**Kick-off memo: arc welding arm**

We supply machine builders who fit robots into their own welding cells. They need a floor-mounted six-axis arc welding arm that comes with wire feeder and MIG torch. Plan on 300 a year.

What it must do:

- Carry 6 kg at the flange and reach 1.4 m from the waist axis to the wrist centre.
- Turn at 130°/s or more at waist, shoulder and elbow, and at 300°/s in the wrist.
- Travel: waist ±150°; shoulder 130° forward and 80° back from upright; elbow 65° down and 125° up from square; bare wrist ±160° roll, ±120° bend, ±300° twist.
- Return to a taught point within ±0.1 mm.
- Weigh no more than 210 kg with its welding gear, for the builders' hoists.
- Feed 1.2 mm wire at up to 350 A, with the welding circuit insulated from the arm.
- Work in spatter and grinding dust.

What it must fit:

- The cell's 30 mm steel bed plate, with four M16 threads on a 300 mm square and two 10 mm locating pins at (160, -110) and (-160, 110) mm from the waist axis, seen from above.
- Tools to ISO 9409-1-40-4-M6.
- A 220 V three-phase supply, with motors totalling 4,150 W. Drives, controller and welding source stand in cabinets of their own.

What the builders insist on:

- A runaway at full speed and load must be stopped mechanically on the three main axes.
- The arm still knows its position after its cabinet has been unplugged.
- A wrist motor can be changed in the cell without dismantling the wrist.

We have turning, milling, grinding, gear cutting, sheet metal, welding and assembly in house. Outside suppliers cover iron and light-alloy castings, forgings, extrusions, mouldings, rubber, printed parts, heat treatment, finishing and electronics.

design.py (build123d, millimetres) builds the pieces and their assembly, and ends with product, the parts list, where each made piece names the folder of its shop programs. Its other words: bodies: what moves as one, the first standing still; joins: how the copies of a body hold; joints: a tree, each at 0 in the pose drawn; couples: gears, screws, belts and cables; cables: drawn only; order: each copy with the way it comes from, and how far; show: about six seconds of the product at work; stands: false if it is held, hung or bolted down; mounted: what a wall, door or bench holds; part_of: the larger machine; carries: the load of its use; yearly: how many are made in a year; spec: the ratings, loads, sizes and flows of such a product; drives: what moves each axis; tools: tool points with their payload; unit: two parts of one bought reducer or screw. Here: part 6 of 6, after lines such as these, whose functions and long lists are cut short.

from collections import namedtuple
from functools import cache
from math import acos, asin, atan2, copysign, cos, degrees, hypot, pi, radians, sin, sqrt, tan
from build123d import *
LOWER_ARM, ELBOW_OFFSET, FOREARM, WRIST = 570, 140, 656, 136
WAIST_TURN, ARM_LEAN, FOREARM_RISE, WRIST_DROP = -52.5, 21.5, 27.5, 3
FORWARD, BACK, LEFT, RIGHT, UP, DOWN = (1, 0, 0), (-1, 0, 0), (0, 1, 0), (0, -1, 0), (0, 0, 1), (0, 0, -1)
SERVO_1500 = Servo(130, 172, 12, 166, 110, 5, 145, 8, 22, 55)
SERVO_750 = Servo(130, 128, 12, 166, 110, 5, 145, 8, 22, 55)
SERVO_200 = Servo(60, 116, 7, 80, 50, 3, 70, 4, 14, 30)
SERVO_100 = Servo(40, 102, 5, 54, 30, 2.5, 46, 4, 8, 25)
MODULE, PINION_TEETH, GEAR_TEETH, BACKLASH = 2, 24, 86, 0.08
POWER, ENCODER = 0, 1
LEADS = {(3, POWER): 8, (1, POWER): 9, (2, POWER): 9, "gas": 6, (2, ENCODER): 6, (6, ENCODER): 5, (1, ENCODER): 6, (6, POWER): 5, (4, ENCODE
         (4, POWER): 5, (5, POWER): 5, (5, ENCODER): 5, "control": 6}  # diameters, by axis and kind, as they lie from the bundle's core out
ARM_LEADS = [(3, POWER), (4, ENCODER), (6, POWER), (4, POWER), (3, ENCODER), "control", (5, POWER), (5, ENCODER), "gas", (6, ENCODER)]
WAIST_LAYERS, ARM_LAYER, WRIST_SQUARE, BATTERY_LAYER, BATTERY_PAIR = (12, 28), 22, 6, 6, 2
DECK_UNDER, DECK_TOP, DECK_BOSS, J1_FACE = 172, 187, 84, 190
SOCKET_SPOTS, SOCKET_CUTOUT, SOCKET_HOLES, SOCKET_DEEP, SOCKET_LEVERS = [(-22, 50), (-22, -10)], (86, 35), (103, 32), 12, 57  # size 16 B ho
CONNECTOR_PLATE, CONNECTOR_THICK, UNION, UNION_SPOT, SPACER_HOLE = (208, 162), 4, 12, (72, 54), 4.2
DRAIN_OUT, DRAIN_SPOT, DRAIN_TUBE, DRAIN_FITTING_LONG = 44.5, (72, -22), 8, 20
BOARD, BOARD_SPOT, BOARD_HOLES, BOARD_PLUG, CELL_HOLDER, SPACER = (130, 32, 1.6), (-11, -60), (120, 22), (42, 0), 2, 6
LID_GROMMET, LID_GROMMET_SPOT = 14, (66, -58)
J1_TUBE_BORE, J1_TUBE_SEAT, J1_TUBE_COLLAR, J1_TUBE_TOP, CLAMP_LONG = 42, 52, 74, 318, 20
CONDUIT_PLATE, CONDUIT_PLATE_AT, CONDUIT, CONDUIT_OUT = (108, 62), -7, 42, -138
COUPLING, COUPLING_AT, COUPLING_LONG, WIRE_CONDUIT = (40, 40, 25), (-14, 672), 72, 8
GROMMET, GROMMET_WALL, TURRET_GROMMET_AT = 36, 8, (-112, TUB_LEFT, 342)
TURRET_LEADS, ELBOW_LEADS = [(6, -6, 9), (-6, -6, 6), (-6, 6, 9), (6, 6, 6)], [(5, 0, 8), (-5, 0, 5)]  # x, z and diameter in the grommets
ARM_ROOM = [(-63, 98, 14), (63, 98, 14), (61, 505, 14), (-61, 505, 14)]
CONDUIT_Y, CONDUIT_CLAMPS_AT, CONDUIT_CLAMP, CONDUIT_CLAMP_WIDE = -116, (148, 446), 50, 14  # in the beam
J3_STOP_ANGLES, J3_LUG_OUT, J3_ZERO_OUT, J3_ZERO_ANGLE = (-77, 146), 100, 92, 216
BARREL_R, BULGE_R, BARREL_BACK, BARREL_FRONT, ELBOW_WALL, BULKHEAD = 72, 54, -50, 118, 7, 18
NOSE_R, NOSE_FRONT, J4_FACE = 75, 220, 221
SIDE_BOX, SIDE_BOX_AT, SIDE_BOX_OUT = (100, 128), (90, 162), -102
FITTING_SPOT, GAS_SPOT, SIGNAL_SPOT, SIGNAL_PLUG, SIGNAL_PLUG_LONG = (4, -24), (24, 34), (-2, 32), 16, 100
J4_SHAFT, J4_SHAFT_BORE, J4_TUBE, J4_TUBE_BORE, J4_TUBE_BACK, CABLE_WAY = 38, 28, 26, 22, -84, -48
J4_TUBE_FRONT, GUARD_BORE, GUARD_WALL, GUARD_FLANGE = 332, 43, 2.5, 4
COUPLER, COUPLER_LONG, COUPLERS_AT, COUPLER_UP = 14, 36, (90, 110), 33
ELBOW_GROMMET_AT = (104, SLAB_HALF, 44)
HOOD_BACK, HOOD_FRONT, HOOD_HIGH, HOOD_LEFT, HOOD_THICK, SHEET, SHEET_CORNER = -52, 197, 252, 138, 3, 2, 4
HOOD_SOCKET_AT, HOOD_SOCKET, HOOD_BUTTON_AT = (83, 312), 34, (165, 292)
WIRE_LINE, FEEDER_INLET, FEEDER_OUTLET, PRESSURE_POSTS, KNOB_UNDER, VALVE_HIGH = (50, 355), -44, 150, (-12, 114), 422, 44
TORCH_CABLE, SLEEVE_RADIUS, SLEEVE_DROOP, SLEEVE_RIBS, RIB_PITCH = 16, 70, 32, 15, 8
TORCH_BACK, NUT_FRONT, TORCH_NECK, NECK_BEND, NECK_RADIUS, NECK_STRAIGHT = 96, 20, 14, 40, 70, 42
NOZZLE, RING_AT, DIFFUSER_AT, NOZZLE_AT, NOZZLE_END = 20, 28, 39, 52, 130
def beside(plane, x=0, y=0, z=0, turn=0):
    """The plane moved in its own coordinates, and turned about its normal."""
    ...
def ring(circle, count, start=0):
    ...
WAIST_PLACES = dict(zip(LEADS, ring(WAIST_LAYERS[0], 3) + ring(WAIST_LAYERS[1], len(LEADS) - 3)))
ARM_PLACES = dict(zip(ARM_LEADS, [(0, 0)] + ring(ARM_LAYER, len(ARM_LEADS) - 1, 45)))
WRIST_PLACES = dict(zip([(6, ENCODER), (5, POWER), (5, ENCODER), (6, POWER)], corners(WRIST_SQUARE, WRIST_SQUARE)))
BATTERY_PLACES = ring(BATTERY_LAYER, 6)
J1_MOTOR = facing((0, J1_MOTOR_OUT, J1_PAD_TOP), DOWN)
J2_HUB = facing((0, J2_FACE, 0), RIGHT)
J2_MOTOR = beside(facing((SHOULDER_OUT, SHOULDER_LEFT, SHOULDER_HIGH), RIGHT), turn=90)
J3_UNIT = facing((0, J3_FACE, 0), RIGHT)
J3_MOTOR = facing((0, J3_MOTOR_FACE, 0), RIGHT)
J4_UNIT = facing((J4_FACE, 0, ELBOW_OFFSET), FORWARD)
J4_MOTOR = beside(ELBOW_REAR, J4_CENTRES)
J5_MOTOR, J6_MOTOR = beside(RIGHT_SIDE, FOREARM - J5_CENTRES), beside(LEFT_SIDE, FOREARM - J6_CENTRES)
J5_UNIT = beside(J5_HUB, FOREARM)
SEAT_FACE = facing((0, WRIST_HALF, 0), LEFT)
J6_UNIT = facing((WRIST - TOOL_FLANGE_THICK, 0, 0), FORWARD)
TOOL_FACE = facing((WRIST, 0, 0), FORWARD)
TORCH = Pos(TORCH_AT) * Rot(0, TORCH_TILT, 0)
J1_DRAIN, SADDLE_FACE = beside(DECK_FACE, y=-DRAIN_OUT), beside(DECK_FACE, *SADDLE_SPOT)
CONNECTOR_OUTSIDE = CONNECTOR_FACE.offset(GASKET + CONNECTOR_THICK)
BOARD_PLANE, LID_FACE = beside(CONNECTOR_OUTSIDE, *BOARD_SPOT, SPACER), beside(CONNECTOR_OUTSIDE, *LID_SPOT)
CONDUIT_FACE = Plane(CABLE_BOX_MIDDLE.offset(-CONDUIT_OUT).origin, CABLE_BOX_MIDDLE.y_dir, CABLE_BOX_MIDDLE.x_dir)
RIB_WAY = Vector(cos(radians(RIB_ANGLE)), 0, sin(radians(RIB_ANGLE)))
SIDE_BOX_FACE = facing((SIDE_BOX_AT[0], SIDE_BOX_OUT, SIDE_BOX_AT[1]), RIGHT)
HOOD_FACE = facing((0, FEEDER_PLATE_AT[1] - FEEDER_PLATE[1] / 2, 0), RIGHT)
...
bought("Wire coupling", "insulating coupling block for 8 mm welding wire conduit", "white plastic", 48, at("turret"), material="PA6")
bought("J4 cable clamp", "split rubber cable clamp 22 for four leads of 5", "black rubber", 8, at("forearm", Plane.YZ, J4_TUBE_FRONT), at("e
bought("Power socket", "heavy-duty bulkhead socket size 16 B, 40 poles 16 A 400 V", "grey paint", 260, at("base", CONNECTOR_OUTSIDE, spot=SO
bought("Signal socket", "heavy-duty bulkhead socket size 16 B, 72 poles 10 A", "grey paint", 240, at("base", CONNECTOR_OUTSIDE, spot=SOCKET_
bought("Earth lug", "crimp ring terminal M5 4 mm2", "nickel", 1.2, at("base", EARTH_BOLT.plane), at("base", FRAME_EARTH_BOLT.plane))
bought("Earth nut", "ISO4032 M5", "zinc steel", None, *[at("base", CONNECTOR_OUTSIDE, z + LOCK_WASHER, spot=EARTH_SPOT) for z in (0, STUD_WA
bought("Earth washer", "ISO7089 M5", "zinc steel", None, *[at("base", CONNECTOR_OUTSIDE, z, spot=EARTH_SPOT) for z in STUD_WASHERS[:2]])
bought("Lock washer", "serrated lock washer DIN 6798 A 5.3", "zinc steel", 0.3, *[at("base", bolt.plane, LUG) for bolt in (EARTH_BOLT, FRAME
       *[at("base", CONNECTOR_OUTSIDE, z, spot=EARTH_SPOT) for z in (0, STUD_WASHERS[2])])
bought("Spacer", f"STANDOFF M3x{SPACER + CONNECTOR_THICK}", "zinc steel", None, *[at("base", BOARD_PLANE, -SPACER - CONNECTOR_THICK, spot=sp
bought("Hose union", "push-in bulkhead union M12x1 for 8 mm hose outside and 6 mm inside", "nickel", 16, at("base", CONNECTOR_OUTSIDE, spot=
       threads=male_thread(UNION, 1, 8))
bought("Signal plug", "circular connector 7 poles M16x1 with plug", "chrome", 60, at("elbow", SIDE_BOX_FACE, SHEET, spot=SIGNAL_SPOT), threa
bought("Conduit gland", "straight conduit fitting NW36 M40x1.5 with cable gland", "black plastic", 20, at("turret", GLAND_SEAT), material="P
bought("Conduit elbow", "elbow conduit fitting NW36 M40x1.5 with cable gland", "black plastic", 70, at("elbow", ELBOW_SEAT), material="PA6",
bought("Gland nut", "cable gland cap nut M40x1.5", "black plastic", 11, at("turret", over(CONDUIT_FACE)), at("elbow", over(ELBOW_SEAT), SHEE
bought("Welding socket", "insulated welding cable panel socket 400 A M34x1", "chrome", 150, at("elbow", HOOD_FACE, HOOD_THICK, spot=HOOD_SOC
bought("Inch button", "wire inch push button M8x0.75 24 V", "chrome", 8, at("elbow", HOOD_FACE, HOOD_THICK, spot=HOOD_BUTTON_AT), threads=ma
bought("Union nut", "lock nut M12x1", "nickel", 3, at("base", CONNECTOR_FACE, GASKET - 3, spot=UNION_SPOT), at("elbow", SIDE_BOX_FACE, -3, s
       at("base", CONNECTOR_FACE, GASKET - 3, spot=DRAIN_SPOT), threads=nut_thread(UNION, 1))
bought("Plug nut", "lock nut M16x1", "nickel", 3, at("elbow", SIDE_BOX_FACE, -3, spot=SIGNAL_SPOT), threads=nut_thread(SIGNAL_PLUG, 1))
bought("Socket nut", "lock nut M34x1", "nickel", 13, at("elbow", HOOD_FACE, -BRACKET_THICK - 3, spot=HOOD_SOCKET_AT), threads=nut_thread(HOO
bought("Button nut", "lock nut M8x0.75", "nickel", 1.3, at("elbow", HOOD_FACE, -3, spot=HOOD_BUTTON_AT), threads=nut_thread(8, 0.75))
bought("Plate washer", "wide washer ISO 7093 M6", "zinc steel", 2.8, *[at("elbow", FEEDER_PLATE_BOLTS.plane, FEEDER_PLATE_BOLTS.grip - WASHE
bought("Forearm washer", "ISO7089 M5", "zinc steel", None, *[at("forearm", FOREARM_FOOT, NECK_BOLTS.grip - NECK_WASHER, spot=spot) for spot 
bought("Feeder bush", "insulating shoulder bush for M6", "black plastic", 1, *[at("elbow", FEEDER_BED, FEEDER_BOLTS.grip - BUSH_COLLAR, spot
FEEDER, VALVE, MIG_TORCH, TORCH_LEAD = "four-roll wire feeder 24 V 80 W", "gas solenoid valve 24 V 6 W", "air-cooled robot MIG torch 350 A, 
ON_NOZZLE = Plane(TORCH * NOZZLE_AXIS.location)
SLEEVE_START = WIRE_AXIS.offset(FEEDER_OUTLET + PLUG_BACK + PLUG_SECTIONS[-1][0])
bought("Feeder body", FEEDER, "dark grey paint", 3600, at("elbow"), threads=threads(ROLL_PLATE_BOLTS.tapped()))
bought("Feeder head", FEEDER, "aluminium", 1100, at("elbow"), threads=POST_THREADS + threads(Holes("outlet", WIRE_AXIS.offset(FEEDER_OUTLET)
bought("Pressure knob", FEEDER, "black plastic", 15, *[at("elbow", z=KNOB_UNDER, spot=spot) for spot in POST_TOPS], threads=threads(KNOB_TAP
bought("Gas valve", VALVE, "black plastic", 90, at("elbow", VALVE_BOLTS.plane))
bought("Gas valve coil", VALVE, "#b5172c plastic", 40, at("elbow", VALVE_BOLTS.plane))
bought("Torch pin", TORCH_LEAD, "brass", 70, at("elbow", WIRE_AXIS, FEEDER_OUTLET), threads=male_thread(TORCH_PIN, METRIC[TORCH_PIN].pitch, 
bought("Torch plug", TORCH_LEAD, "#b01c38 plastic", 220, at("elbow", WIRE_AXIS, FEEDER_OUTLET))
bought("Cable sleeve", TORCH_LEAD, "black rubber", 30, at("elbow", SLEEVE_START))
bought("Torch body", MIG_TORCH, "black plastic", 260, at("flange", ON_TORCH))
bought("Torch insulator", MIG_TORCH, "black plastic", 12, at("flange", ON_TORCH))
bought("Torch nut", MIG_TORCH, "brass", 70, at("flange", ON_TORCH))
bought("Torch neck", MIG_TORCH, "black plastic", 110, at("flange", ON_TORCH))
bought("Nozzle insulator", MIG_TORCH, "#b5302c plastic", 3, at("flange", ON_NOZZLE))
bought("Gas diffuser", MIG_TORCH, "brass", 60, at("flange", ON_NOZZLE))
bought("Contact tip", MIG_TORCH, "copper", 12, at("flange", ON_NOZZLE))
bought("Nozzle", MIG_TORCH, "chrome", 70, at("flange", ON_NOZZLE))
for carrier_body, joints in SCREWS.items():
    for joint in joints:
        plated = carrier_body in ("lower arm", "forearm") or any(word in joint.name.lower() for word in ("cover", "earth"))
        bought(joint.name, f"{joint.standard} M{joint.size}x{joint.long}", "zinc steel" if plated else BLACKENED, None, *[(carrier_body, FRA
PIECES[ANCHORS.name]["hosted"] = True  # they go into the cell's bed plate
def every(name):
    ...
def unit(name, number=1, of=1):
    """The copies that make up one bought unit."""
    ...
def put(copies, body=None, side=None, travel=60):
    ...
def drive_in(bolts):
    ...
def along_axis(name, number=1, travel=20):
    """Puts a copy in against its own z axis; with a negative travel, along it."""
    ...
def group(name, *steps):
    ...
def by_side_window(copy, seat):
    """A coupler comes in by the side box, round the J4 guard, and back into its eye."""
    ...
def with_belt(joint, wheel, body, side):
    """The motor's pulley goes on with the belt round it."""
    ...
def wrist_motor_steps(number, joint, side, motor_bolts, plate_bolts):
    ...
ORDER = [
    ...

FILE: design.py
    # The sun bearing is pressed onto its shaft, which is backed through the carrier's hollow, and then slides into the turret.
    group("turret", put("Turret-1"), put("Tube seal-1", "turret", DOWN, 90),
          group("J1 reducer", put(unit("J1 reducer")), put("Centre gear-1", "turret", UP), drive_in(GEAR_BOLTS), put(unit("Sun bearing"), "turret", UP, 20)),
          put("@J1 reducer", "turret", DOWN, 80), drive_in(J1_CASE_BOLTS),
          put("Stop dog-1", "turret", DOWN), drive_in(DOG_BOLTS), along_axis("Dog buffer", 1), along_axis("Dog buffer", 2)),
    put("@turret", "base", UP, 100), drive_in(J1_CARRIER_BOLTS), along_axis("Tube O-ring"),
    group("J1 cable tube", put("J1 cable tube-1"), along_axis("Tube bush", 1), along_axis("Tube bush", 2)),
    put("@J1 cable tube", "base", DOWN, 170), drive_in(J1_TUBE_BOLTS), along_axis("Drain fitting"),
    *[put(copy, "base", DOWN) for copy in ("J1 cable clamp-1", "Clamp insert-1", "J1 cable clamp-2")], drive_in(SADDLE_BOLTS),
    along_axis("Earth lug", 2), along_axis("Lock washer", 2), drive_in(FRAME_EARTH_BOLT), put("Motor O-ring-1", "turret", UP, 20),
    group("J1 motor", put(unit("Main motor", 1, 2)), put("Key-1", "turret", FORWARD, 20), put("J1 pinion-1", "turret", DOWN), along_axis("Pinion washer"), along_axis("Shaft screw", 1, 25)),
    put("@J1 motor", "turret", UP, 100), drive_in(J1_MOTOR_BOLTS), along_axis("Grease plug", 1),

    put(unit("J2 reducer"), "turret", RIGHT, 90), drive_in(J2_CASE_BOLTS), put("Motor O-ring-2", "turret", LEFT, 30),
    group("J2 motor", put(unit("Main motor", 2, 2)), put("Key-2", "turret", UP, 20)),
    put("@J2 motor", "turret", LEFT, 80), drive_in(J2_MOTOR_BOLTS), along_axis("Shaft screw", 2, 60), along_axis("Grease plug", 2),
    put(every("J2 stop pin"), "turret", RIGHT, 30), put(every("J2 buffer"), "turret", RIGHT, 20),
    group("conduit plate", put("Conduit plate-1"), along_axis("Conduit gland"), along_axis("Gland insert", 1, -20), along_axis("Gland nut")),
    put("@conduit plate", "turret", CONDUIT_FACE.z_dir, 40), drive_in(CONDUIT_BOLTS),
    # Both dowels are pressed into the bare arm, with the anvil in the hub's pocket, so that no reducer bears the press.
    # The empty conduit is drawn into the beam by the shoulder's pocket, with its two clamps on it.
    group("lower arm", put("Lower arm-1"), along_axis("Dowel", 1, -30), along_axis("Dowel", 2, -30), put(every("Hub O-ring"), "turret", LEFT, 30),
          *[{"put": [copy], "path": [way("lower arm", (0, 0, ARM_ROOM[0][1] + CONDUIT_CLAMP_WIDE / 2 + 1 - z)), way("lower arm", (0, -80, 0))]} for copy, z in zip(every("Conduit clamp"), CONDUIT_CLAMPS_AT)][::-1],
          drive_in(CLAMP_BOLTS)),
    put("@lower arm", "turret", RIGHT, 130), along_axis("Shoulder hub plate", 1, 80), drive_in(J2_CARRIER_BOLTS), along_axis("Grease plug", 4),

    group("elbow", put("Elbow housing-1"), put(unit("J3 reducer"), "elbow", RIGHT, 110), drive_in(J3_CASE_BOLTS), put("Motor O-ring-3", "elbow", LEFT, 30),
          group("J3 motor", put(unit("J3 motor")), put("Key-3", "elbow", FORWARD, 20)),
          put("@J3 motor", "elbow", LEFT, 160), drive_in(J3_MOTOR_BOLTS), along_axis("Shaft screw", 3, 60), along_axis("Grease plug", 3),
          along_axis("J3 stop pin", 1, 50), along_axis("J3 buffer", 1, 50),
          # The J4 bearing is pressed onto the bare shaft, and floats in the bulkhead.
          group("J4 reducer", put("J4 shaft-1"), put(unit("J4 bearing"), "elbow", BACK, 50), along_axis("Small key", 2), put("J4 guard-1", "elbow", FORWARD, 230),
                put(unit("J4 reducer"), "elbow", FORWARD, 30), along_axis("Set screw", 3, 30), {**drive_in(GUARD_BOLTS), "travel": 260}),
          put("@J4 reducer", "elbow", FORWARD, 320), drive_in(J4_CASE_BOLTS), along_axis("Small key", 1), along_axis("J4 pulley", 1, 30), along_axis("Set screw", 2, 10),
          group("J4 motor", put(unit("J4 motor")), along_axis("J4 motor plate", 1, 40), drive_in(J4_MOTOR_BOLTS),
                along_axis("Pulley key"), *with_belt("J4", "J4 motor pulley-1", "elbow", BACK), along_axis("Set screw", 1, 10)),
          put("@J4 motor", "elbow", BACK, 130), drive_in(J4_PLATE_BOLTS),
          *map(by_side_window, every("Lead coupler")[2:], WRIST_COUPLER_SEATS), put(every("Lead coupler")[:2], "elbow", RIGHT, 130),
          group("J4 flange", put("J4 flange-1"), along_axis("Small diamond pin", 1), put("J4 cable tube-1", "elbow", BACK, 130)),
          put("@J4 flange", "elbow", FORWARD, 320), drive_in(J4_OUTPUT_BOLTS),
          put(unit("Tube bearing"), "elbow", BACK, 20), along_axis("J4 cable clamp", 1, 30), along_axis("J4 cable clamp", 2, 40)),
    put("@elbow", "elbow", LEFT, 80), along_axis("Elbow hub plate", 1, 80), drive_in(J3_CARRIER_BOLTS), along_axis("Grease plug", 5),

    # The forearm goes on bare, so that a long straight driver passes along it to its screws. Each link's dowels are pressed in on the bench.
    group("forearm", put("Forearm-1"), along_axis("Small dowel", 1, -20)), put("@forearm", "forearm", FORWARD, 130),
    put(every("Forearm washer"), "forearm", FORWARD, 450), {**drive_in(NECK_BOLTS), "travel": 500},
    group("wrist body", put("Wrist body-1"), along_axis("Small dowel", 2, -20)), put("@wrist body", "forearm", FORWARD, 120),
    group("J5 reducer", put(unit("Wrist reducer", 1, 2)), along_axis("Small key", 6)),
    put("@J5 reducer", "forearm", RIGHT), drive_in(J5_CASE_BOLTS), along_axis("J5 clamp ring", 1, 90), {**drive_in(J5_OUTPUT_BOLTS), "travel": 110},
    # The J6 bearing is pressed home by its outer ring while the nose is open.
    group("J6 cartridge", put("J6 shaft-1"), along_axis("J6 socket ring"), put(unit("J6 bearing"), "wrist", BACK, 40),
          along_axis("Small key", 8), put("Mitre gear-2", "wrist", BACK, 30), along_axis("Set screw", 9, 10)),
    put("@J6 cartridge", "wrist", FORWARD, 110), along_axis("J6 sleeve", 1, 70), along_axis("Nose O-ring"),
    group("J6 reducer", put(unit("Wrist reducer", 2, 2)), along_axis("Small key", 9)),
    put("@J6 reducer", "wrist", FORWARD, 40), drive_in(J6_CASE_BOLTS), put(unit("Support bearing"), "forearm", LEFT, 30), along_axis("Seat O-ring", 1, 30),
    group("bearing seat", put("Bearing seat-1"), put(unit("Cross bearing", 1, 2), "wrist", LEFT, 40), put("Cross seal-1", "wrist", LEFT, 30), put("Cross shaft-1", "wrist", LEFT),
          put(unit("Cross bearing", 2, 2), "wrist", LEFT, 40), along_axis("Small key", 7), put("Mitre gear-1", "wrist", RIGHT, 30), along_axis("Set screw", 8, 10)),
    put("@bearing seat", "wrist", LEFT), along_axis("Bearing retainer", 1, 30), drive_in(SEAT_BOLTS), along_axis("Small key", 5), along_axis("J6 pulley", 1, 30), along_axis("Set screw", 6, 10),
    along_axis("J5 pulley", 1, -30), along_axis("Set screw", 7, 10),
    *wrist_motor_steps(1, "J5", RIGHT, J5_MOTOR_BOLTS, J5_PLATE_BOLTS), *wrist_motor_steps(2, "J6", LEFT, J6_MOTOR_BOLTS, J6_PLATE_BOLTS),
    group("tool flange", put("Tool flange-1"), along_axis("Dowel", 3), along_axis("Small dowel", 3, -20)),
    put("@tool flange", "flange", FORWARD, 20), drive_in(J6_OUTPUT_BOLTS), along_axis("Grease plug", 7), drive_in(VENT_BOLTS),

    group("connector plate", put("Connector plate-1"), put(every("Spacer"), "base", RIGHT, 20), along_axis("Battery grommet"), along_axis("Battery board"), drive_in(BOARD_BOLTS),
          put(["Power socket-1", "Signal socket-1", "Hose union-1", "Drain union-1"], "base", LEFT, 30), along_axis("Union nut", 1, -20), along_axis("Union nut", 3, -20),
          drive_in(SOCKET_BOLTS), along_axis("Grease plug", 6), along_axis("Earth lug"), along_axis("Lock washer"), drive_in(EARTH_BOLT),
          *[put(copy, "base", LEFT, 25) for copy in ("Lock washer-3", "Earth nut-1", "Earth washer-1", "Earth washer-2", "Lock washer-4", "Earth nut-2")]),
    along_axis("Connector gasket"), put("@connector plate", "base", LEFT), drive_in(CONNECTOR_BOLTS), along_axis("Floor cover"), drive_in(FLOOR_BOLTS),
    along_axis("Lid gasket", 1, 40), along_axis("Battery lid", 1, 40), drive_in(LID_BOLTS), along_axis("Grommet"), along_axis("Elbow grommet"), along_axis("Cable cover"), drive_in(CABLE_COVER_BOLTS),
    put("Motor shield-1", "turret", LEFT, 80), drive_in(SHIELD_BOLTS), put("Wire coupling-1", "turret", LEFT), drive_in(COUPLING_BOLTS),
    group("side cover", put("Side cover-1"), along_axis("Hose union", 2), along_axis("Union nut", 2, -20), along_axis("Signal plug"), along_axis("Plug nut", 1, -20),
          along_axis("Conduit elbow"), along_axis("Gland insert", 2), along_axis("Gland nut", 2)),
    put("@side cover", "elbow", RIGHT, 20), drive_in(SIDE_BOX_BOLTS),
    put("Rib cover-1", "elbow", -RIB_WAY, 190), drive_in(RIB_BOLTS), along_axis("Cap gasket", 1, 50), along_axis("Elbow cap", 1, 50), {**drive_in(CAP_BOLTS), "travel": 100},
    along_axis("Forearm cover", 1, 40), drive_in(RIGHT_COVER_BOLTS), along_axis("Forearm cover", 2, 40), drive_in(LEFT_COVER_BOLTS),

    put("Feeder plate-1", "elbow", UP), put(every("Plate washer"), "elbow", UP, 20), drive_in(FEEDER_PLATE_BOLTS), put("Socket bracket-1", "elbow", UP), drive_in(BRACKET_BOLTS),
    group("feeder", put("Feeder body-1"), put("Feeder head-1", "elbow", LEFT, 120), drive_in(ROLL_PLATE_BOLTS), put(every("Pressure knob"), "elbow", UP, 30)),
    put("Feeder liner-1", "elbow", UP), put("@feeder", "elbow", UP), put(every("Feeder bush"), "elbow", UP, 20), drive_in(FEEDER_BOLTS),
    put(["Gas valve-1", "Gas valve coil-1"], "elbow", UP), drive_in(VALVE_BOLTS), put(["Torch pin-1", "Torch plug-1", "Cable sleeve-1"], "elbow", FORWARD, 30),
    group("hood", put("Hood-1"), along_axis("Inch button"), along_axis("Button nut", 1, -20)),
    put("@hood", "elbow", RIGHT), drive_in(HOOD_BOLTS), along_axis("Welding socket"), {"put": ["Socket nut-1"], "path": [way("elbow", (0, 12, 0)), way("elbow", (180, 0, 0))]},
    group("torch bracket", put("Torch mount-1"), along_axis("Small dowel", 4), along_axis("Small diamond pin", 2), put("Torch arm-1", "flange", FORWARD, 20), drive_in(TORCH_ARM_BOLTS)),

    put("@torch bracket", "flange", FORWARD, 30), drive_in(TOOL_BOLTS), along_axis("Torch rod", 1, 40), drive_in(EYE_BOLT),
    put("Torch holder-1", "flange", ON_TORCH.x_dir, 40), drive_in(HOLDER_BOLT),
    put([f"{name}-1" for name, piece in PIECES.items() if piece.get("bought") == MIG_TORCH], "flange", ON_TORCH.z_dir, 40), along_axis("Holder cap", 1, 30), drive_in(HOLDER_BOLTS),
    *[{"put": [copy], "path": [[0, 0, ANCHORS.long + 10], [x, y, 0]]} for copy, (x, y) in zip(every(ANCHORS.name), ANCHORS.spots)]]


# ================================================================ Cables
def cable(d, finish, *runs):
    return {"d": d, "finish": finish, "through": [[body, list(spot), list(along)] for body, spot, along in smoothed(sum(runs, []))]}


def strand(sections, place):
    """One lead of a bundle."""
    return [(body, section.from_local_coords(place), list(section.z_dir)) for body, section in sections]


def plug(motor, servo, socket):
    return entering(Plane(motor.location * socket_places(servo)[socket].location))


def into_lug(bolt):
    return entering(Plane(bolt.plane.location * LUG_BARREL.location), -4)


def out_of_lug(bolt):
    return leaving(Plane(bolt.plane.location * LUG_BARREL.location), -4)


JACKET, RED_JACKET, BLUE_HOSE, WRAPPED, EARTH_WIRE = "black rubber", "#d9706c plastic", "#2356d0 plastic", "#b4b7c2 plastic", "green plastic"


def from_base(lead, spot, inside=SOCKET_DEEP):
    """From the connector plate through the harness, to the turret or to the elbow."""
    waist = len(SERVICE_LOOP + WAIST_RUN)
    onward = strand(HARNESS[waist:], ARM_PLACES[lead]) if lead in ARM_LEADS else []
    return run("base", entering(CONNECTOR_OUTSIDE, -inside, spot)) + strand(HARNESS[:waist], WAIST_PLACES[lead]) + onward


def pins(socket, number):
    """Each axis has its group of poles in both sockets; the last two are earth in the power socket, the seventh is the feeder's in the signal socket."""
    return SOCKET_SPOTS[socket][0] + 10 * number - 45, SOCKET_SPOTS[socket][1]


def out_of_turret(lead):
    (x, y, z), (dx, dz, _) = TURRET_GROMMET_AT, TURRET_LEADS[lead]
    return (-45, -14 + dx, z + dz + 12), ((x + dx, y - 12, z + dz), LEFT), ((x + dx, y + 6, z + dz), LEFT)


def to_j2(up, socket):
    return run("turret", *out_of_turret(2 + socket), (-98 - up, 66, 388), (-52 - up, 38, 426 + up), (-4 - up, 24, 478), (8 - up, 28, 560), (46 - up, 42, 618 + up), (120, 62, 632 + up), (132, 140, 618 + up),
               (66 - up, 208, 560), (60 - up, 200, 460), (120 - 3 * up, 164, 402 + up), plug(J2_MOTOR, SERVO_1500, socket))


def to_j3(socket):
    (x, y, z), dx = ELBOW_GROMMET_AT, ELBOW_LEADS[socket][0]
    return run("elbow", (x + dx, -44, 114), (x + dx, -12, 76), ((x + dx, y - 12, z), LEFT), ((x + dx, 100, z), LEFT), (70, 146 + dx, 72 + dx), (0, 150 + dx, 94 + dx),
               (-82, 148 + dx, 84), (-134 - 2 * dx, 142, 40 - 3 * dx), plug(J3_MOTOR, SERVO_750, socket))


def motor_lead(axis, socket, *onward, jacket=JACKET):
    return cable(LEADS[axis, socket], jacket, from_base((axis, socket), pins(socket, axis)), *onward)


def into_coupler(seat, *before):
    return run("elbow", *before, entering(seat, COUPLER_LONG / 2), entering(seat))


def from_coupler(seat, *onward):
    return run("elbow", entering(seat), entering(seat, -COUPLER_LONG / 2), *onward)


# Over and under the wrist's motors each lead lies in a loop, so that its motor is plugged in outside the forearm.
WRIST_LOOPS = {5: (J5_MOTOR, [(368, 12, 20), (410, 8, 41), (471, -39, 38), (503, -14, 41), (496, 10, 43), (446, 17, 39), (440, 32, 19)]),
               6: (J6_MOTOR, [(368, -5, 17), (406, 29, 27), (445, 17, 21), (444, -13, 31), (401, -15, 44), (370, -19, 39), (365, -32, 18)])}


def wrist_lead(lead, seat):
    """From its coupler back through the bulkhead, round in the cap and forward through the J4 tube; 0.5 m between the clamps take the twist.
    Unplugged and drawn back through the bulkhead, it frees the J4 belt."""
    (axis, socket), (dy, dz) = lead, WRIST_PLACES[lead]
    (motor, loop), z, side = WRIST_LOOPS[axis], ELBOW_OFFSET + dz, copysign(1, dz)
    return cable(LEADS[lead], JACKET, from_coupler(seat, *[((x, CABLE_WAY - dy, z), BACK) for x in (BARREL_BACK + CLAMP_LONG, J4_TUBE_BACK)],
                                                   ((J4_TUBE_BACK + CABLE_WAY / 2 - dy, CABLE_WAY / 2, z), LEFT), ((J4_TUBE_BACK, dy, z), FORWARD)),
                 run("forearm", ((J4_FACE, dy, dz), FORWARD), ((J4_TUBE_FRONT + 4, dy, dz), FORWARD), *[(*spot, side * high) for *spot, high in loop], plug(motor, SERVO_100, socket)))


def spare_turn(start, end, y, z, radius):
    """A whole turn beside the service loop, from one x to another; it begins at its top, heading to the rear."""
    return [((start + (end - start) * k / 4, y + radius * out, z + radius * up), (0, up, -out)) for k, (up, out) in enumerate(ring(2, 4) + [(1, 0)])]


WRIST_COUPLERS = dict(zip([(6, POWER), (5, ENCODER), (5, POWER), (6, ENCODER)], WRIST_COUPLER_SEATS))
LID_WAY = beside(CONNECTOR_OUTSIDE, *LID_GROMMET_SPOT)
CABLES = [
    # Each motor has a power lead, with the brake's pair, and an encoder lead
    motor_lead(1, POWER, run("turret", *out_of_turret(POWER), (-116, 96, 374), (-126, 128, 440), plug(J1_MOTOR, SERVO_1500, POWER))),
    motor_lead(1, ENCODER, run("turret", *out_of_turret(ENCODER), (-128, 76, 380), (-118, 92, 446), plug(J1_MOTOR, SERVO_1500, ENCODER))),
    motor_lead(2, POWER, to_j2(6, POWER)), motor_lead(2, ENCODER, to_j2(-6, ENCODER), jacket=RED_JACKET),
    motor_lead(3, POWER, to_j3(POWER)), motor_lead(3, ENCODER, to_j3(ENCODER)),
    *[motor_lead(4, socket, into_coupler(seat)) for socket, seat in enumerate(COUPLER_SEATS)],
    *[cable(LEADS[4, socket], JACKET, from_coupler(seat, plug(J4_MOTOR, SERVO_200, socket))) for socket, seat in enumerate(COUPLER_SEATS)],
    *[motor_lead(*lead, into_coupler(seat, *[(80, -34, seat.origin.Z)] * (abs(seat.origin.Y) < 1))) for lead, seat in WRIST_COUPLERS.items()],
    *[wrist_lead(lead, seat) for lead, seat in WRIST_COUPLERS.items()],
    # Protective earth, 4 mm2, from the two earth terminals of the power socket to the connector plate and to the base
    cable(3.4, EARTH_WIRE, run("base", entering(CONNECTOR_OUTSIDE, -SOCKET_DEEP, pins(POWER, 8)), (28, 238, 32), (50, 250, 36), into_lug(EARTH_BOLT))),
    cable(3.4, EARTH_WIRE, run("base", out_of_lug(FRAME_EARTH_BOLT), *spare_turn(38, 28, 150, 96, 34), (30, 198, 88), (20, 222, 50), leaving(CONNECTOR_OUTSIDE, -SOCKET_DEEP, pins(POWER, 7)))),
    # The battery board's pairs pass its grommet; each is crimped to its encoder lead's pair behind the signal socket, so the counts are kept with the cabinet unplugged
    *[cable(BATTERY_PAIR, RED_JACKET, run("base", *[leaving(beside(BOARD_PLANE, *BOARD_PLUG), out, (-x, y)) for out in (BOARD[2], 6)], (leaving(LID_WAY, 26 + x, (-17, y))[0], FORWARD),
                                          *[entering(LID_WAY, out, (x, y)) for out in (8, -CONNECTOR_THICK - 2)], (pins(ENCODER, axis)[0] / 2 + 36, 236, 128 + 2 * axis),
                                          leaving(CONNECTOR_OUTSIDE, -SOCKET_DEEP, pins(ENCODER, axis)))) for axis, (x, y) in enumerate(BATTERY_PLACES, 1)],
    # The tube that leads J1's old grease out to the connector plate
    cable(DRAIN_TUBE, "white plastic", run("base", leaving(J1_DRAIN, DRAIN_FITTING_LONG - 4), (16, 52, 118), (50, 86, 106), *spare_turn(54, 76, 166, 76, 40), leaving(CONNECTOR_OUTSIDE, -4, DRAIN_SPOT))),
    # Control lead and gas hose, to the side cover and on to the feeder
    cable(LEADS["control"], JACKET, from_base("control", pins(ENCODER, 7)), run("elbow", (86, -62, 168), leaving(SIDE_BOX_FACE, SHEET - 8, SIGNAL_SPOT))),
    cable(LEADS["gas"], BLUE_HOSE, from_base("gas", UNION_SPOT, 8), run("elbow", (110, -60, 168), leaving(SIDE_BOX_FACE, SHEET - 8, GAS_SPOT))),
    cable(8, BLUE_HOSE, run("elbow", leaving(SIDE_BOX_FACE, 14, GAS_SPOT), (118, -185, 196), (103, -235, 197), (66, -250, 192), (12, -235, 164), (-60, -190, 124), (-114, -140, 122),
                            (-165, -75, 192), (-150, -62, 270), ((-50, -76, 276), FORWARD), ((90, -76, 276), FORWARD), ((150, -20, 268), FORWARD))),
    cable(14, WRAPPED, run("elbow", leaving(SIDE_BOX_FACE, SHEET + SIGNAL_PLUG_LONG, SIGNAL_SPOT), (52, -246, 178), (6, -226, 152), (-62, -180, 114), (-122, -120, 116),
                           (-180, -56, 170), (-190, -26, 236), (-160, 4, 316), ((-18, 16, 330), FORWARD))),
    cable(8, JACKET, run("elbow", ((170, -20, 268), FORWARD), (215, -14, 262), (246, 14, 264), (232, 44, 298), ((220, WIRE_LINE[0], WIRE_LINE[1] - 19), UP))),
    # The control lead's spare length, doubled up in the same wrap and tucked behind the side box
    cable(14, WRAPPED, run("elbow", (-148, -96, 132), (-116, -108, 111), (-68, -95, 100), (-28, -86, 114), (14, -82, 128), ((SIDE_BOX_AT[0] - SIDE_BOX[0] / 2 - 1, -82, 131), FORWARD))),
    # Welding current from the hood's socket to the feeder head; leads of the inch button and the gas valve
    cable(13, JACKET, run("elbow", entering(HOOD_FACE, -8, HOOD_SOCKET_AT), (108, -56, 330), (156, -20, 340), ((140, WIRE_LINE[0] - 10, WIRE_LINE[1]), LEFT))),
    cable(4, JACKET, run("elbow", entering(HOOD_FACE, -5, HOOD_BUTTON_AT), (130, -50, 300), ((105, 0, 296), LEFT))),
    cable(3, JACKET, run("elbow", ((160, -10, 300), LEFT), (150, 14, 296), ((122, 22, 292), BACK))),
    # The welding source's voltage sense lead, from the torch's pin to the feeder's terminals
    cable(2.5, "#d8c23a plastic", run("elbow", ((156, WIRE_LINE[0], WIRE_LINE[1] - 11), DOWN), (153, 48, 320), (138, 38, 304), ((122, 32, 296), BACK))),
    # The sleeve on J2's power lead where it hangs under the motor, and the conduit that sleeves the harness through the lower arm
    cable(22, JACKET, strand(bundle(to_j2(6, POWER)), (0, 0))[-3:]),
    cable(CONDUIT, JACKET, CONDUIT_RUN, run("elbow", entering(ELBOW_MOUTH, 20))),
    # Wire conduit, 1.9 m: gripped by the insulating coupling and the feeder's inlet, and free between them. At bends of R150 the lowest forward pose takes 1.83 m.
    # Its bow leans out to the robot's left
    cable(WIRE_CONDUIT, "#2b3a55 plastic", run("turret", leaving(WIRE_INLET, 12), leaving(WIRE_INLET, 90), (-278, 220, 663), (-520, 270, 636), (-710, 296, 654), (-844, 312, 741), (-884, 333, 882)),
          run("elbow", (-685, 329, 329), (-502, 277, 372), (-278, 148, 368), leaving(WIRE_AXIS, FEEDER_INLET))),

    # Torch cable: current, gas and wire. It hangs free between sleeve and torch; its middle is drawn with the forearm
    cable(TORCH_CABLE, JACKET, run("elbow", leaving(SLEEVE_START), *[leaving(Plane(SLEEVE_START.location * SLEEVE_RUN.location), out) for out in (0, SLEEVE_RIBS * RIB_PITCH)]),
          run("forearm", (512, 72, 104), (572, 124, 40), (674, 140, 12), (749, 135, 34), (786, 115, 84)),
          run("flange", (126, 82, 140), (122, 42, 196), leaving(Plane(TORCH * Plane.YZ.location), -TORCH_BACK)))]


# ================================================================ Joints
def hinge(name, on, moves, frame, spot, axis, span=None):
    return {"name": name, "type": "hinge", "on": on, "moves": moves, "at": point(frame, spot), "axis": way(frame, axis), **({"range": span} if span else {})}


def shaft(name, on, plane, axis):
    return hinge(name, on, name, name, plane.origin, axis)


def span(low, high, posed):
    return [low - posed, high - posed]


def motor_drive(joint, motor, number, rated, peak, speed):
    return {"joint": joint, "by": [f"{motor} stator-{number}", f"{motor} rotor-{number}"], "rated": rated, "peak": peak, "speed": speed, "brake": True}


product = {
    "name": "Six-axis arc welding arm, 6 kg, 1.4 m",
    "yearly": 300,
    "pieces": PIECES,
    "bodies": {body: [f"{name}-{k + 1}" for name, copies in COPIES.items() for k, (rides_on, _) in enumerate(copies) if rides_on == body] for body in FRAMES},
    "joins": [
        ["J4 cable tube-1", "J4 flange-1", "glue"], ["Tube bearing outer ring-1", "J4 shaft-1", "press"],
        *[[pin, "Turret-1", "press"] for pin in every("J2 stop pin")], ["J3 stop pin-1", "Elbow housing-1", "press"],
        *[[sleeve, pin, "press"] for joint in ("J2", "J3") for sleeve, pin in zip(every(f"{joint} buffer"), every(f"{joint} stop pin"))],
        ["Sun bearing inner ring-1", "J1 reducer sun shaft-1", "press"], ["J4 bearing inner ring-1", "J4 shaft-1", "press"], ["Support bearing outer ring-1", "Forearm-1", "press"],
        ["J6 bearing outer ring-1", "Wrist body-1", "press"], ["J6 bearing inner ring-1", "J6 shaft-1", "press"], ["J6 socket ring-1", "J6 shaft-1", "press"],
        *[[copy, "Cross shaft-1", "press"] for copy in every("Cross bearing inner ring")],
        ["Tube seal-1", "Turret-1", "press"], ["Cross seal-1", "Bearing seat-1", "press"],
        *[[copy, host, "press"] for copy, host in zip(every("Small dowel"), ["Forearm-1", "Wrist body-1", "Tool flange-1", "Torch mount-1"])],
        ["Dowel-1", "Lower arm-1", "press"], ["Dowel-2", "Lower arm-1", "press"], ["Dowel-3", "Tool flange-1", "press"],
        ["Diamond pin-1", "Base-1", "press"], ["Small diamond pin-1", "J4 flange-1", "press"], ["Small diamond pin-2", "Torch mount-1", "press"],
        *[[copy, "Connector plate-1", "press"] for copy in every("Spacer")], *[[copy, "J4 guard-1", "snap"] for copy in every("Lead coupler")],
        *[[copy, "J1 cable tube-1", "press"] for copy in every("Tube bush")], ["J4 cable clamp-1", "J4 cable tube-1", "press"], ["J4 cable clamp-2", "Elbow housing-1", "press"],
        ["Grommet-1", "Turret-1", "press"], ["Elbow grommet-1", "Elbow housing-1", "press"], ["Battery grommet-1", "Connector plate-1", "press"], ["Clamp insert-1", "J1 cable clamp-1", "clamp"]],
    # The ranges are the controller's. The hard stops lie past them: J1's buffers meet the post at 171.5 each way, J2's at -136.6 and 92.2, J3's at -77 and 146, and they bottom before anything else meets.
    # Those of J4 to J6 are the bare arm's; the torch and its cable leave less, depending on the other two axes
    "joints": [
        hinge("J1", "base", "turret", "base", (0, 0, J1_FACE), UP, span(-170, 170, WAIST_TURN + 90)),
        hinge("J2", "turret", "lower arm", "lower arm", J2_HUB.origin, RIGHT, span(-135, 90, ARM_LEAN)),
        hinge("J3", "lower arm", "elbow", "elbow", J3_UNIT.origin, RIGHT, span(J3_STOP_ANGLES[0] + 2, J3_STOP_ANGLES[1] - 2, FOREARM_RISE - ARM_LEAN)),
        hinge("J4", "elbow", "forearm", "elbow", J4_UNIT.origin, FORWARD, [-180, 180]),
        hinge("J5", "forearm", "wrist", "wrist", (0, 0, 0), RIGHT, span(-140, 140, -WRIST_DROP)),
        hinge("J6", "wrist", "flange", "wrist", TOOL_FACE.origin, FORWARD, [-360, 360]),
        shaft("J1 sun", "turret", GEAR_BOLTS.plane, UP), shaft("J1 rotor", "turret", J1_MOTOR, UP),
        shaft("J2 rotor", "turret", J2_MOTOR, RIGHT), shaft("J3 rotor", "elbow", J3_MOTOR, RIGHT),
        shaft("J4 input", "elbow", J4_AXIS, FORWARD), shaft("J4 rotor", "elbow", J4_MOTOR, FORWARD),
        shaft("J5 input", "forearm", J5_UNIT, RIGHT), shaft("J5 rotor", "forearm", J5_MOTOR, RIGHT),
        shaft("J6 input", "wrist", J6_UNIT, FORWARD), shaft("J6 cross shaft", "wrist", SEAT_FACE, LEFT), shaft("J6 rotor", "forearm", J6_MOTOR, LEFT)],
    "couples": [
        {"follows": "J1 sun", "drive": "J1", "ratio": -J1_RATIO, "between": ["J1 reducer sun shaft-1", "J1 reducer carrier-1"], "unit": True},
        {"follows": "J1 rotor", "drive": "J1 sun", "ratio": -GEAR_TEETH / PINION_TEETH, "between": ["J1 pinion-1", "Centre gear-1"]},
        {"follows": "J2 rotor", "drive": "J2", "ratio": J2_RATIO, "between": ["J2 reducer input gear-1", "J2 reducer carrier-1"], "unit": True},
        {"follows": "J3 rotor", "drive": "J3", "ratio": -J3_RATIO, "between": ["J3 reducer input gear-1", "J3 reducer carrier-1"], "unit": True},
        {"follows": "J4 input", "drive": "J4", "ratio": -WAVE_RATIO, "between": ["J4 reducer wave generator-1", "J4 reducer flexspline-1"], "unit": True},
        {"follows": "J4 rotor", "drive": "J4 input", "between": ["J4 motor pulley-1", "J4 pulley-1"], "belt": "J4 belt-1"},
        {"follows": "J5 input", "drive": "J5", "ratio": -WAVE_RATIO, "between": ["Wrist reducer wave generator-1", "Wrist reducer flexspline-1"], "unit": True},
        {"follows": "J5 rotor", "drive": "J5 input", "between": ["Wrist pulley-1", "J5 pulley-1"], "belt": "J5 belt-1"},
        {"follows": "J6 input", "drive": "J6", "ratio": -WAVE_RATIO, "between": ["Wrist reducer wave generator-2", "Wrist reducer flexspline-2"], "unit": True},
        {"follows": "J6 cross shaft", "drive": "J6 input", "ratio": -1, "between": ["Mitre gear-1", "Mitre gear-2"]},
        {"follows": "J6 rotor", "drive": "J6 cross shaft", "between": ["Wrist pulley-2", "J6 pulley-1"], "belt": "J6 belt-1"}],
    # Each rating is the lesser of the reducer's and of the motor's through its gearing. At full speed the motors run at 2900 to 3250 rpm (J1 to J3) and 4250 to 4550 rpm (J4 to J6).
    "drives": [motor_drive("J1", "Main motor", 1, 490, 1225, 150), motor_drive("J2", "Main motor", 2, 600, 1500, 160), motor_drive("J3", "J3 motor", 1, 167, 412, 170),
               motor_drive("J4", "J4 motor", 1, 36, 98, 340), motor_drive("J5", "Wrist motor", 1, 16, 34, 340), {**motor_drive("J6", "Wrist motor", 2, 11, 32, 520), "with": "J5"}],
    "tools": [{"on": "Tool flange-1", "at": point("flange", TOOL_FACE.origin), "payload_kg": 6}],
    # Rails, from the cabinet, which holds the six drives, the brake outputs and the two-circuit stop that cuts both:
    #   220 V three-phase from each drive, by the power socket: J1 and J2 8 A (24 A peak, 1.5 mm2, two poles a phase), J3 4 A (12 A, 1 mm2), J4 1.6 A, J5 and J6 1 A (0.5 mm2).
    #   Protective earth: a wire each to the base and its plate; turret, elbow and forearm by the earth core in their motors' power leads.
    #   24 V 3.5 A from the brake outputs: one pair in each motor's power lead.
    #   5 V 0.9 A from the drives' encoder inputs, by the signal socket: one shielded lead to each encoder.
    #   3.6 V 0.2 mA from the battery board, fused at the cell: one pair from the board into each encoder lead, inside the base.
    #   24 V 4 A from the welding source, by the signal socket and the wrapped lead: feeder motor, gas valve and inch button.
    #   Welding current, 350 A, reaches the hood's socket by the source's own cable, and the torch by the feeder head and the torch cable.
    "cables": CABLES,
    "order": ORDER,
    "show": [{"move": {"J1": -45, "J2": -35, "J3": -15, "J4": 25, "J5": -55, "J6": -40}, "seconds": 1.5},
             {"move": {"J1": -35, "J2": -48, "J3": -16, "J4": 15, "J5": -48, "J6": -60}, "seconds": 0.8},
             {"move": {"J1": 30, "J2": -48, "J3": -16, "J4": -15, "J5": -48, "J6": 60}, "seconds": 2.5, "steady": True},
             {"move": {"J1": 128, "J2": -20, "J3": -5, "J4": -60, "J5": -70, "J6": 90}, "seconds": 1.2},
             {"move": {"J1": 0, "J2": 0, "J3": 0, "J4": 0, "J5": 0, "J6": 0}, "seconds": 1.5}],
    "carries": [{"on": ["Tool flange-1"], "newtons": 60}],
    "stands": False,
    "mounted": ["Base-1"],
    "part_of": "arc welding cell",
    "spec": {"grams": 164000, "volts": 220, "watts": 4150, "mates": [["Tool flange-1", "PCD 40"], ["Base-1", "holes 300"]],
             "flows": [{"of": "argon", "bar": 0.2, "bore": 2, "in": point("flange", (TORCH * Pos(3 - TORCH_BACK, 0, 0)).position),
                        "out": point("flange", ON_NOZZLE.from_local_coords((6, 0, NOZZLE_END - 3)))}]},
}
